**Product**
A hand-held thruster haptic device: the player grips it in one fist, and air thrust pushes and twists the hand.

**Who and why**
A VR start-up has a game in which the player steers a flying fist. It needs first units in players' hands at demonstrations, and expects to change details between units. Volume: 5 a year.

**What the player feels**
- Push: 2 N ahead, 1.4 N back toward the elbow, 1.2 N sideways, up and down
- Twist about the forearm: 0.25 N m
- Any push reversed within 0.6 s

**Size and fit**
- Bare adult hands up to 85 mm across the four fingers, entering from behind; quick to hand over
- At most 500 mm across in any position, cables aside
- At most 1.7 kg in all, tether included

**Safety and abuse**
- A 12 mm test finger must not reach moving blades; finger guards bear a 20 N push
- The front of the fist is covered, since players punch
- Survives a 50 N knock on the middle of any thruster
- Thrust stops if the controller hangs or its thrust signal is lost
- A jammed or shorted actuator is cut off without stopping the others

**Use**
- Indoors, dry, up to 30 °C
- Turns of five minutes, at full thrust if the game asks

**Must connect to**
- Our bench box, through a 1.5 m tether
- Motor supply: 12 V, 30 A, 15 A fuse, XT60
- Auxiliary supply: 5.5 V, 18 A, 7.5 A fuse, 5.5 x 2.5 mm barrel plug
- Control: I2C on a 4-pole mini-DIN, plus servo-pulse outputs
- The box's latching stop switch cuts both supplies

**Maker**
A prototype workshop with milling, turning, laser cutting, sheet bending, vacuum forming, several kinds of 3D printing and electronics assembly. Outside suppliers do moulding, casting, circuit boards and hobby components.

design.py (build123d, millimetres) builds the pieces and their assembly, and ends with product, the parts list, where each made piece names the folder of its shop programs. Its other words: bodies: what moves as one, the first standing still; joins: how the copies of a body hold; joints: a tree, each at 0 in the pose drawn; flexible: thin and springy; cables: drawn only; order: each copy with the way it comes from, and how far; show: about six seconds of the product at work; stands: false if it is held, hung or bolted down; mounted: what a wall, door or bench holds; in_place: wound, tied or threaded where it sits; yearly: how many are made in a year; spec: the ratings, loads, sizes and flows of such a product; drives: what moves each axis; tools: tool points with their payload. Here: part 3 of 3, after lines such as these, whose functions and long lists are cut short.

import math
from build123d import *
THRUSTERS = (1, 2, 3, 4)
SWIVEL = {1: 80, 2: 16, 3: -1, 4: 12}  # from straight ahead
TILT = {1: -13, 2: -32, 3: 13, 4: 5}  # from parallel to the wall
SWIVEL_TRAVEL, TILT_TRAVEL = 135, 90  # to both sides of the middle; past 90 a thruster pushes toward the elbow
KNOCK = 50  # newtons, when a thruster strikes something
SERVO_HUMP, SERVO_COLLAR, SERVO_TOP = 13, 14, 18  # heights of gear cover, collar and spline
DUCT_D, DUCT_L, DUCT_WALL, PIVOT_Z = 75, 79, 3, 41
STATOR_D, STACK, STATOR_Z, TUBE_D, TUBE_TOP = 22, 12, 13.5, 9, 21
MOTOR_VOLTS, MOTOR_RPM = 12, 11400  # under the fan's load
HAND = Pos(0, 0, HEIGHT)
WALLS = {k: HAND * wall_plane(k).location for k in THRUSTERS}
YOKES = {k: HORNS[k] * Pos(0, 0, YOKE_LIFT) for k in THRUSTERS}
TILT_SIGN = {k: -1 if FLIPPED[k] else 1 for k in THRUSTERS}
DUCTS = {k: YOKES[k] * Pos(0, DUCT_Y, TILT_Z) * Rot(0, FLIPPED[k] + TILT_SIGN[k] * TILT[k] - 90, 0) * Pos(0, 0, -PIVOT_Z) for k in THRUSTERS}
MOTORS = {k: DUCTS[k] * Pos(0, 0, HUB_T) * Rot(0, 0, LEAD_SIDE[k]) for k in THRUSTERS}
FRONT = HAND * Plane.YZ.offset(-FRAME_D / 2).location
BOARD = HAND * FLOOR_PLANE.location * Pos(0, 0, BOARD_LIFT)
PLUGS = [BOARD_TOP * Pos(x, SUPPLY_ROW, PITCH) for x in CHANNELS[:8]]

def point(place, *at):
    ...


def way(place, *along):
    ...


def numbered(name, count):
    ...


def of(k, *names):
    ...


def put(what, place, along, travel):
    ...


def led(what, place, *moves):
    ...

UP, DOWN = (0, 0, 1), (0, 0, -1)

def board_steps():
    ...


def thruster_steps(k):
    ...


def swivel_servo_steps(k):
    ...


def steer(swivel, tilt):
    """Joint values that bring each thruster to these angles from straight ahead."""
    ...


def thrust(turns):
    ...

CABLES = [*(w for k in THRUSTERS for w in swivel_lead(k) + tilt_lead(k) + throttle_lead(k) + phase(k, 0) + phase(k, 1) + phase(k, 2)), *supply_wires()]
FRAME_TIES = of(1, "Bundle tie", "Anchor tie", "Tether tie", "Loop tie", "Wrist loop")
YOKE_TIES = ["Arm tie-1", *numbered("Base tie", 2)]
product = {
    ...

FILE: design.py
    "joints": [
        *[{"name": f"swivel {k}", "type": "hinge", "on": "frame", "moves": f"yoke {k}", "at": point(WALLS[k], 0, 0, SERVO_COLLAR), "axis": way(WALLS[k], *UP),
           "range": [-SWIVEL_TRAVEL - SWIVEL[k], SWIVEL_TRAVEL - SWIVEL[k]]} for k in THRUSTERS],
        *[{"name": f"tilt {k}", "type": "hinge", "on": f"yoke {k}", "moves": f"duct {k}", "at": point(DUCTS[k], 0, 0, PIVOT_Z), "axis": way(YOKES[k], 0, 1, 0),
           "range": [-TILT_TRAVEL - TILT_SIGN[k] * TILT[k], TILT_TRAVEL - TILT_SIGN[k] * TILT[k]]} for k in THRUSTERS],
        *[{"name": f"rotor {k}", "type": "hinge", "on": f"duct {k}", "moves": f"rotor {k}", "at": point(MOTORS[k], 0, 0, STATOR_Z), "axis": way(MOTORS[k], *UP)} for k in THRUSTERS],
    ],
    "drives": [
        *[{"joint": f"swivel {k}", "by": of(k, "Swivel servo case", "Swivel servo output"), "rated": 0.6, "peak": 1.8, "speed": 375} for k in THRUSTERS],
        *[{"joint": f"tilt {k}", "by": of(k, "Tilt servo case", "Tilt servo output"), "rated": 0.06, "peak": 0.18, "speed": 600} for k in THRUSTERS],
        *[{"joint": f"rotor {k}", "by": of(k, "Motor stator", "Motor bell"), "rated": 0.07, "peak": 0.11, "speed": 6 * MOTOR_RPM} for k in THRUSTERS],
    ],
    "tools": [{"on": f"Duct-{k}", "at": point(DUCTS[k], 0, 0, PIVOT_Z), "payload_kg": 0.05} for k in THRUSTERS],
    # The bench box (both supplies, fuses, latching stop switch, microcontroller) is left out; the tether ends at its plugs.
    # Motor rail: 12 V, 30 A, through a 15 A blade fuse and the stop switch > XT60 plug > 1.5 mm2 pairs, each with a 7.5 A fuse > four 30 A speed controllers
    #   > MR30 plug > three 0.5 mm2 silicone wires to each motor (1.6 A at full thrust, 12 A peak as it starts).
    # Servo rail: 5.5 V, 18 A, through a 7.5 A blade fuse and the stop switch's second pole > barrel plug > 1 mm2 pair (the ribbed core is plus) > keyed XT30
    #   > the board's planes > a resettable fuse for each servo > 3 A headers. The fuses hold 4.4 A in all, and cut off a stalled servo or a shorted lead.
    # Header columns 1 to 4: swivel servos (0.6 A rated, 1.8 A stalled; fuse holds 0.75 A, trips at 1.5 A);
    #   5 to 8: tilt servos, through extension leads (0.27 A rated, 0.8 A stalled; fuse holds 0.35 A, trips at 0.7 A); 9 to 16: spare, behind one fuse.
    #   The extensions are 400 mm long, the top one 750; the top tilt servo's own lead and its coupler are tied to the yoke.
    # Steering: mini-DIN plug > screened four-core cable (ground, enable, SCL, SDA) > link socket > PCA9685, which has a 3.3 V regulator of its own.
    # Throttles: four JR plugs, straight from the microcontroller; when its watchdog or a pulled plug stops their pulses, the motors stop.
    # Pulses of 0.5 to 2.5 ms give the servos their whole range. Each reads its own potentiometer; the motors have no sensors, and no axis has a brake.
    # Each motor's leads are tied inside its duct. Those of motors 2 to 4 then hang free to the tether's tie, and bend over the yoke's base at full tilt, in braided sleeves.
    # The left motor's loop is 880 mm long between its two ties, and hangs under the bottom thruster.
    # The top thruster's have a free loop at each joint: 90 mm at the tilt, whose ties stand 71 apart at most, and 175 mm at the swivel, whose ties stand 90 apart at most.
    "cables": CABLES,
    "order": [
        {"put": ["Frame-1"]},
        put(["Guard-1"], FRONT, UP, 110),
        put(numbered("Guard screw", 4), FRONT, DOWN, 20),
        put(numbered("Guard nut", 4), FRONT, UP, 15),
        {"group": "grip", "steps": [{"put": ["Grip-1"]}, put(numbered("Grip insert", 4), FRONT, DOWN, 10)]},
        *board_steps(),
        put(["@grip"], FRONT, UP, 100),
        put(numbered("Grip screw", 4), FRONT, DOWN, 15),
        *[step for k in THRUSTERS for step in swivel_servo_steps(k)],
        *[step for k in THRUSTERS for step in thruster_steps(k)],
        put(["Link plug-1", "Inlet plug-1"], BOARD, (0, -1, 0), 35),
        put([copy for k in THRUSTERS for copy in of(k, "Speed controller", "Fuse holder", "Phase plug", "Throttle plug")] + of(1, "Motor supply plug", "Servo supply plug", "Controller plug"), HAND, UP, 15),
        put(numbered("Lead coupler", 4), HAND, (0, 1, 0), 40),
        *[led([plug_copy], BOARD, (0, 0, 12), (100, 0, 0)) for plug_copy in numbered("Servo plug", len(PLUGS))],
        {"put": YOKE_TIES + FRAME_TIES, "in_place": "tied"},
        led(["Tape-1"], HAND, (0, 0, 3), (40, 0, 0)),
    ],
    "show": [
        {"move": {**steer((0, 0, 0, 0), (0, 0, 0, 0)), **thrust(3)}, "seconds": 1.2},  # push along the arm
        {"move": {**steer((0, 90, 0, -90), (80, 0, -80, 0)), **thrust(6)}, "seconds": 1.2},  # lift
        {"move": {**steer((-130, 130, -130, 130), (0, 0, 0, 0)), **thrust(9)}, "seconds": 1.6},  # push back toward the elbow
        {"move": {**steer((90, 90, 90, 90), (0, 0, 0, 0)), **thrust(12)}, "seconds": 1.4},  # roll
        {"move": {**steer((90, 0, -90, 0), (0, -80, 0, 80)), **thrust(15)}, "seconds": 1.2},  # push to the left
    ],
    "stands": False,
    "mounted": ["Grip-1"],  # the hand holds it
    "spec": {"grams": 1530, "volts": MOTOR_VOLTS, "loads": [{"on": f"Duct-{k}", "newtons": KNOCK, "way": along, "at": point(DUCTS[k], 0, 0, PIVOT_Z)} for k, along in ((4, [0, 0, -1]), (3, [1, 0, 0]), (1, [0, 0, -1]))]},
}
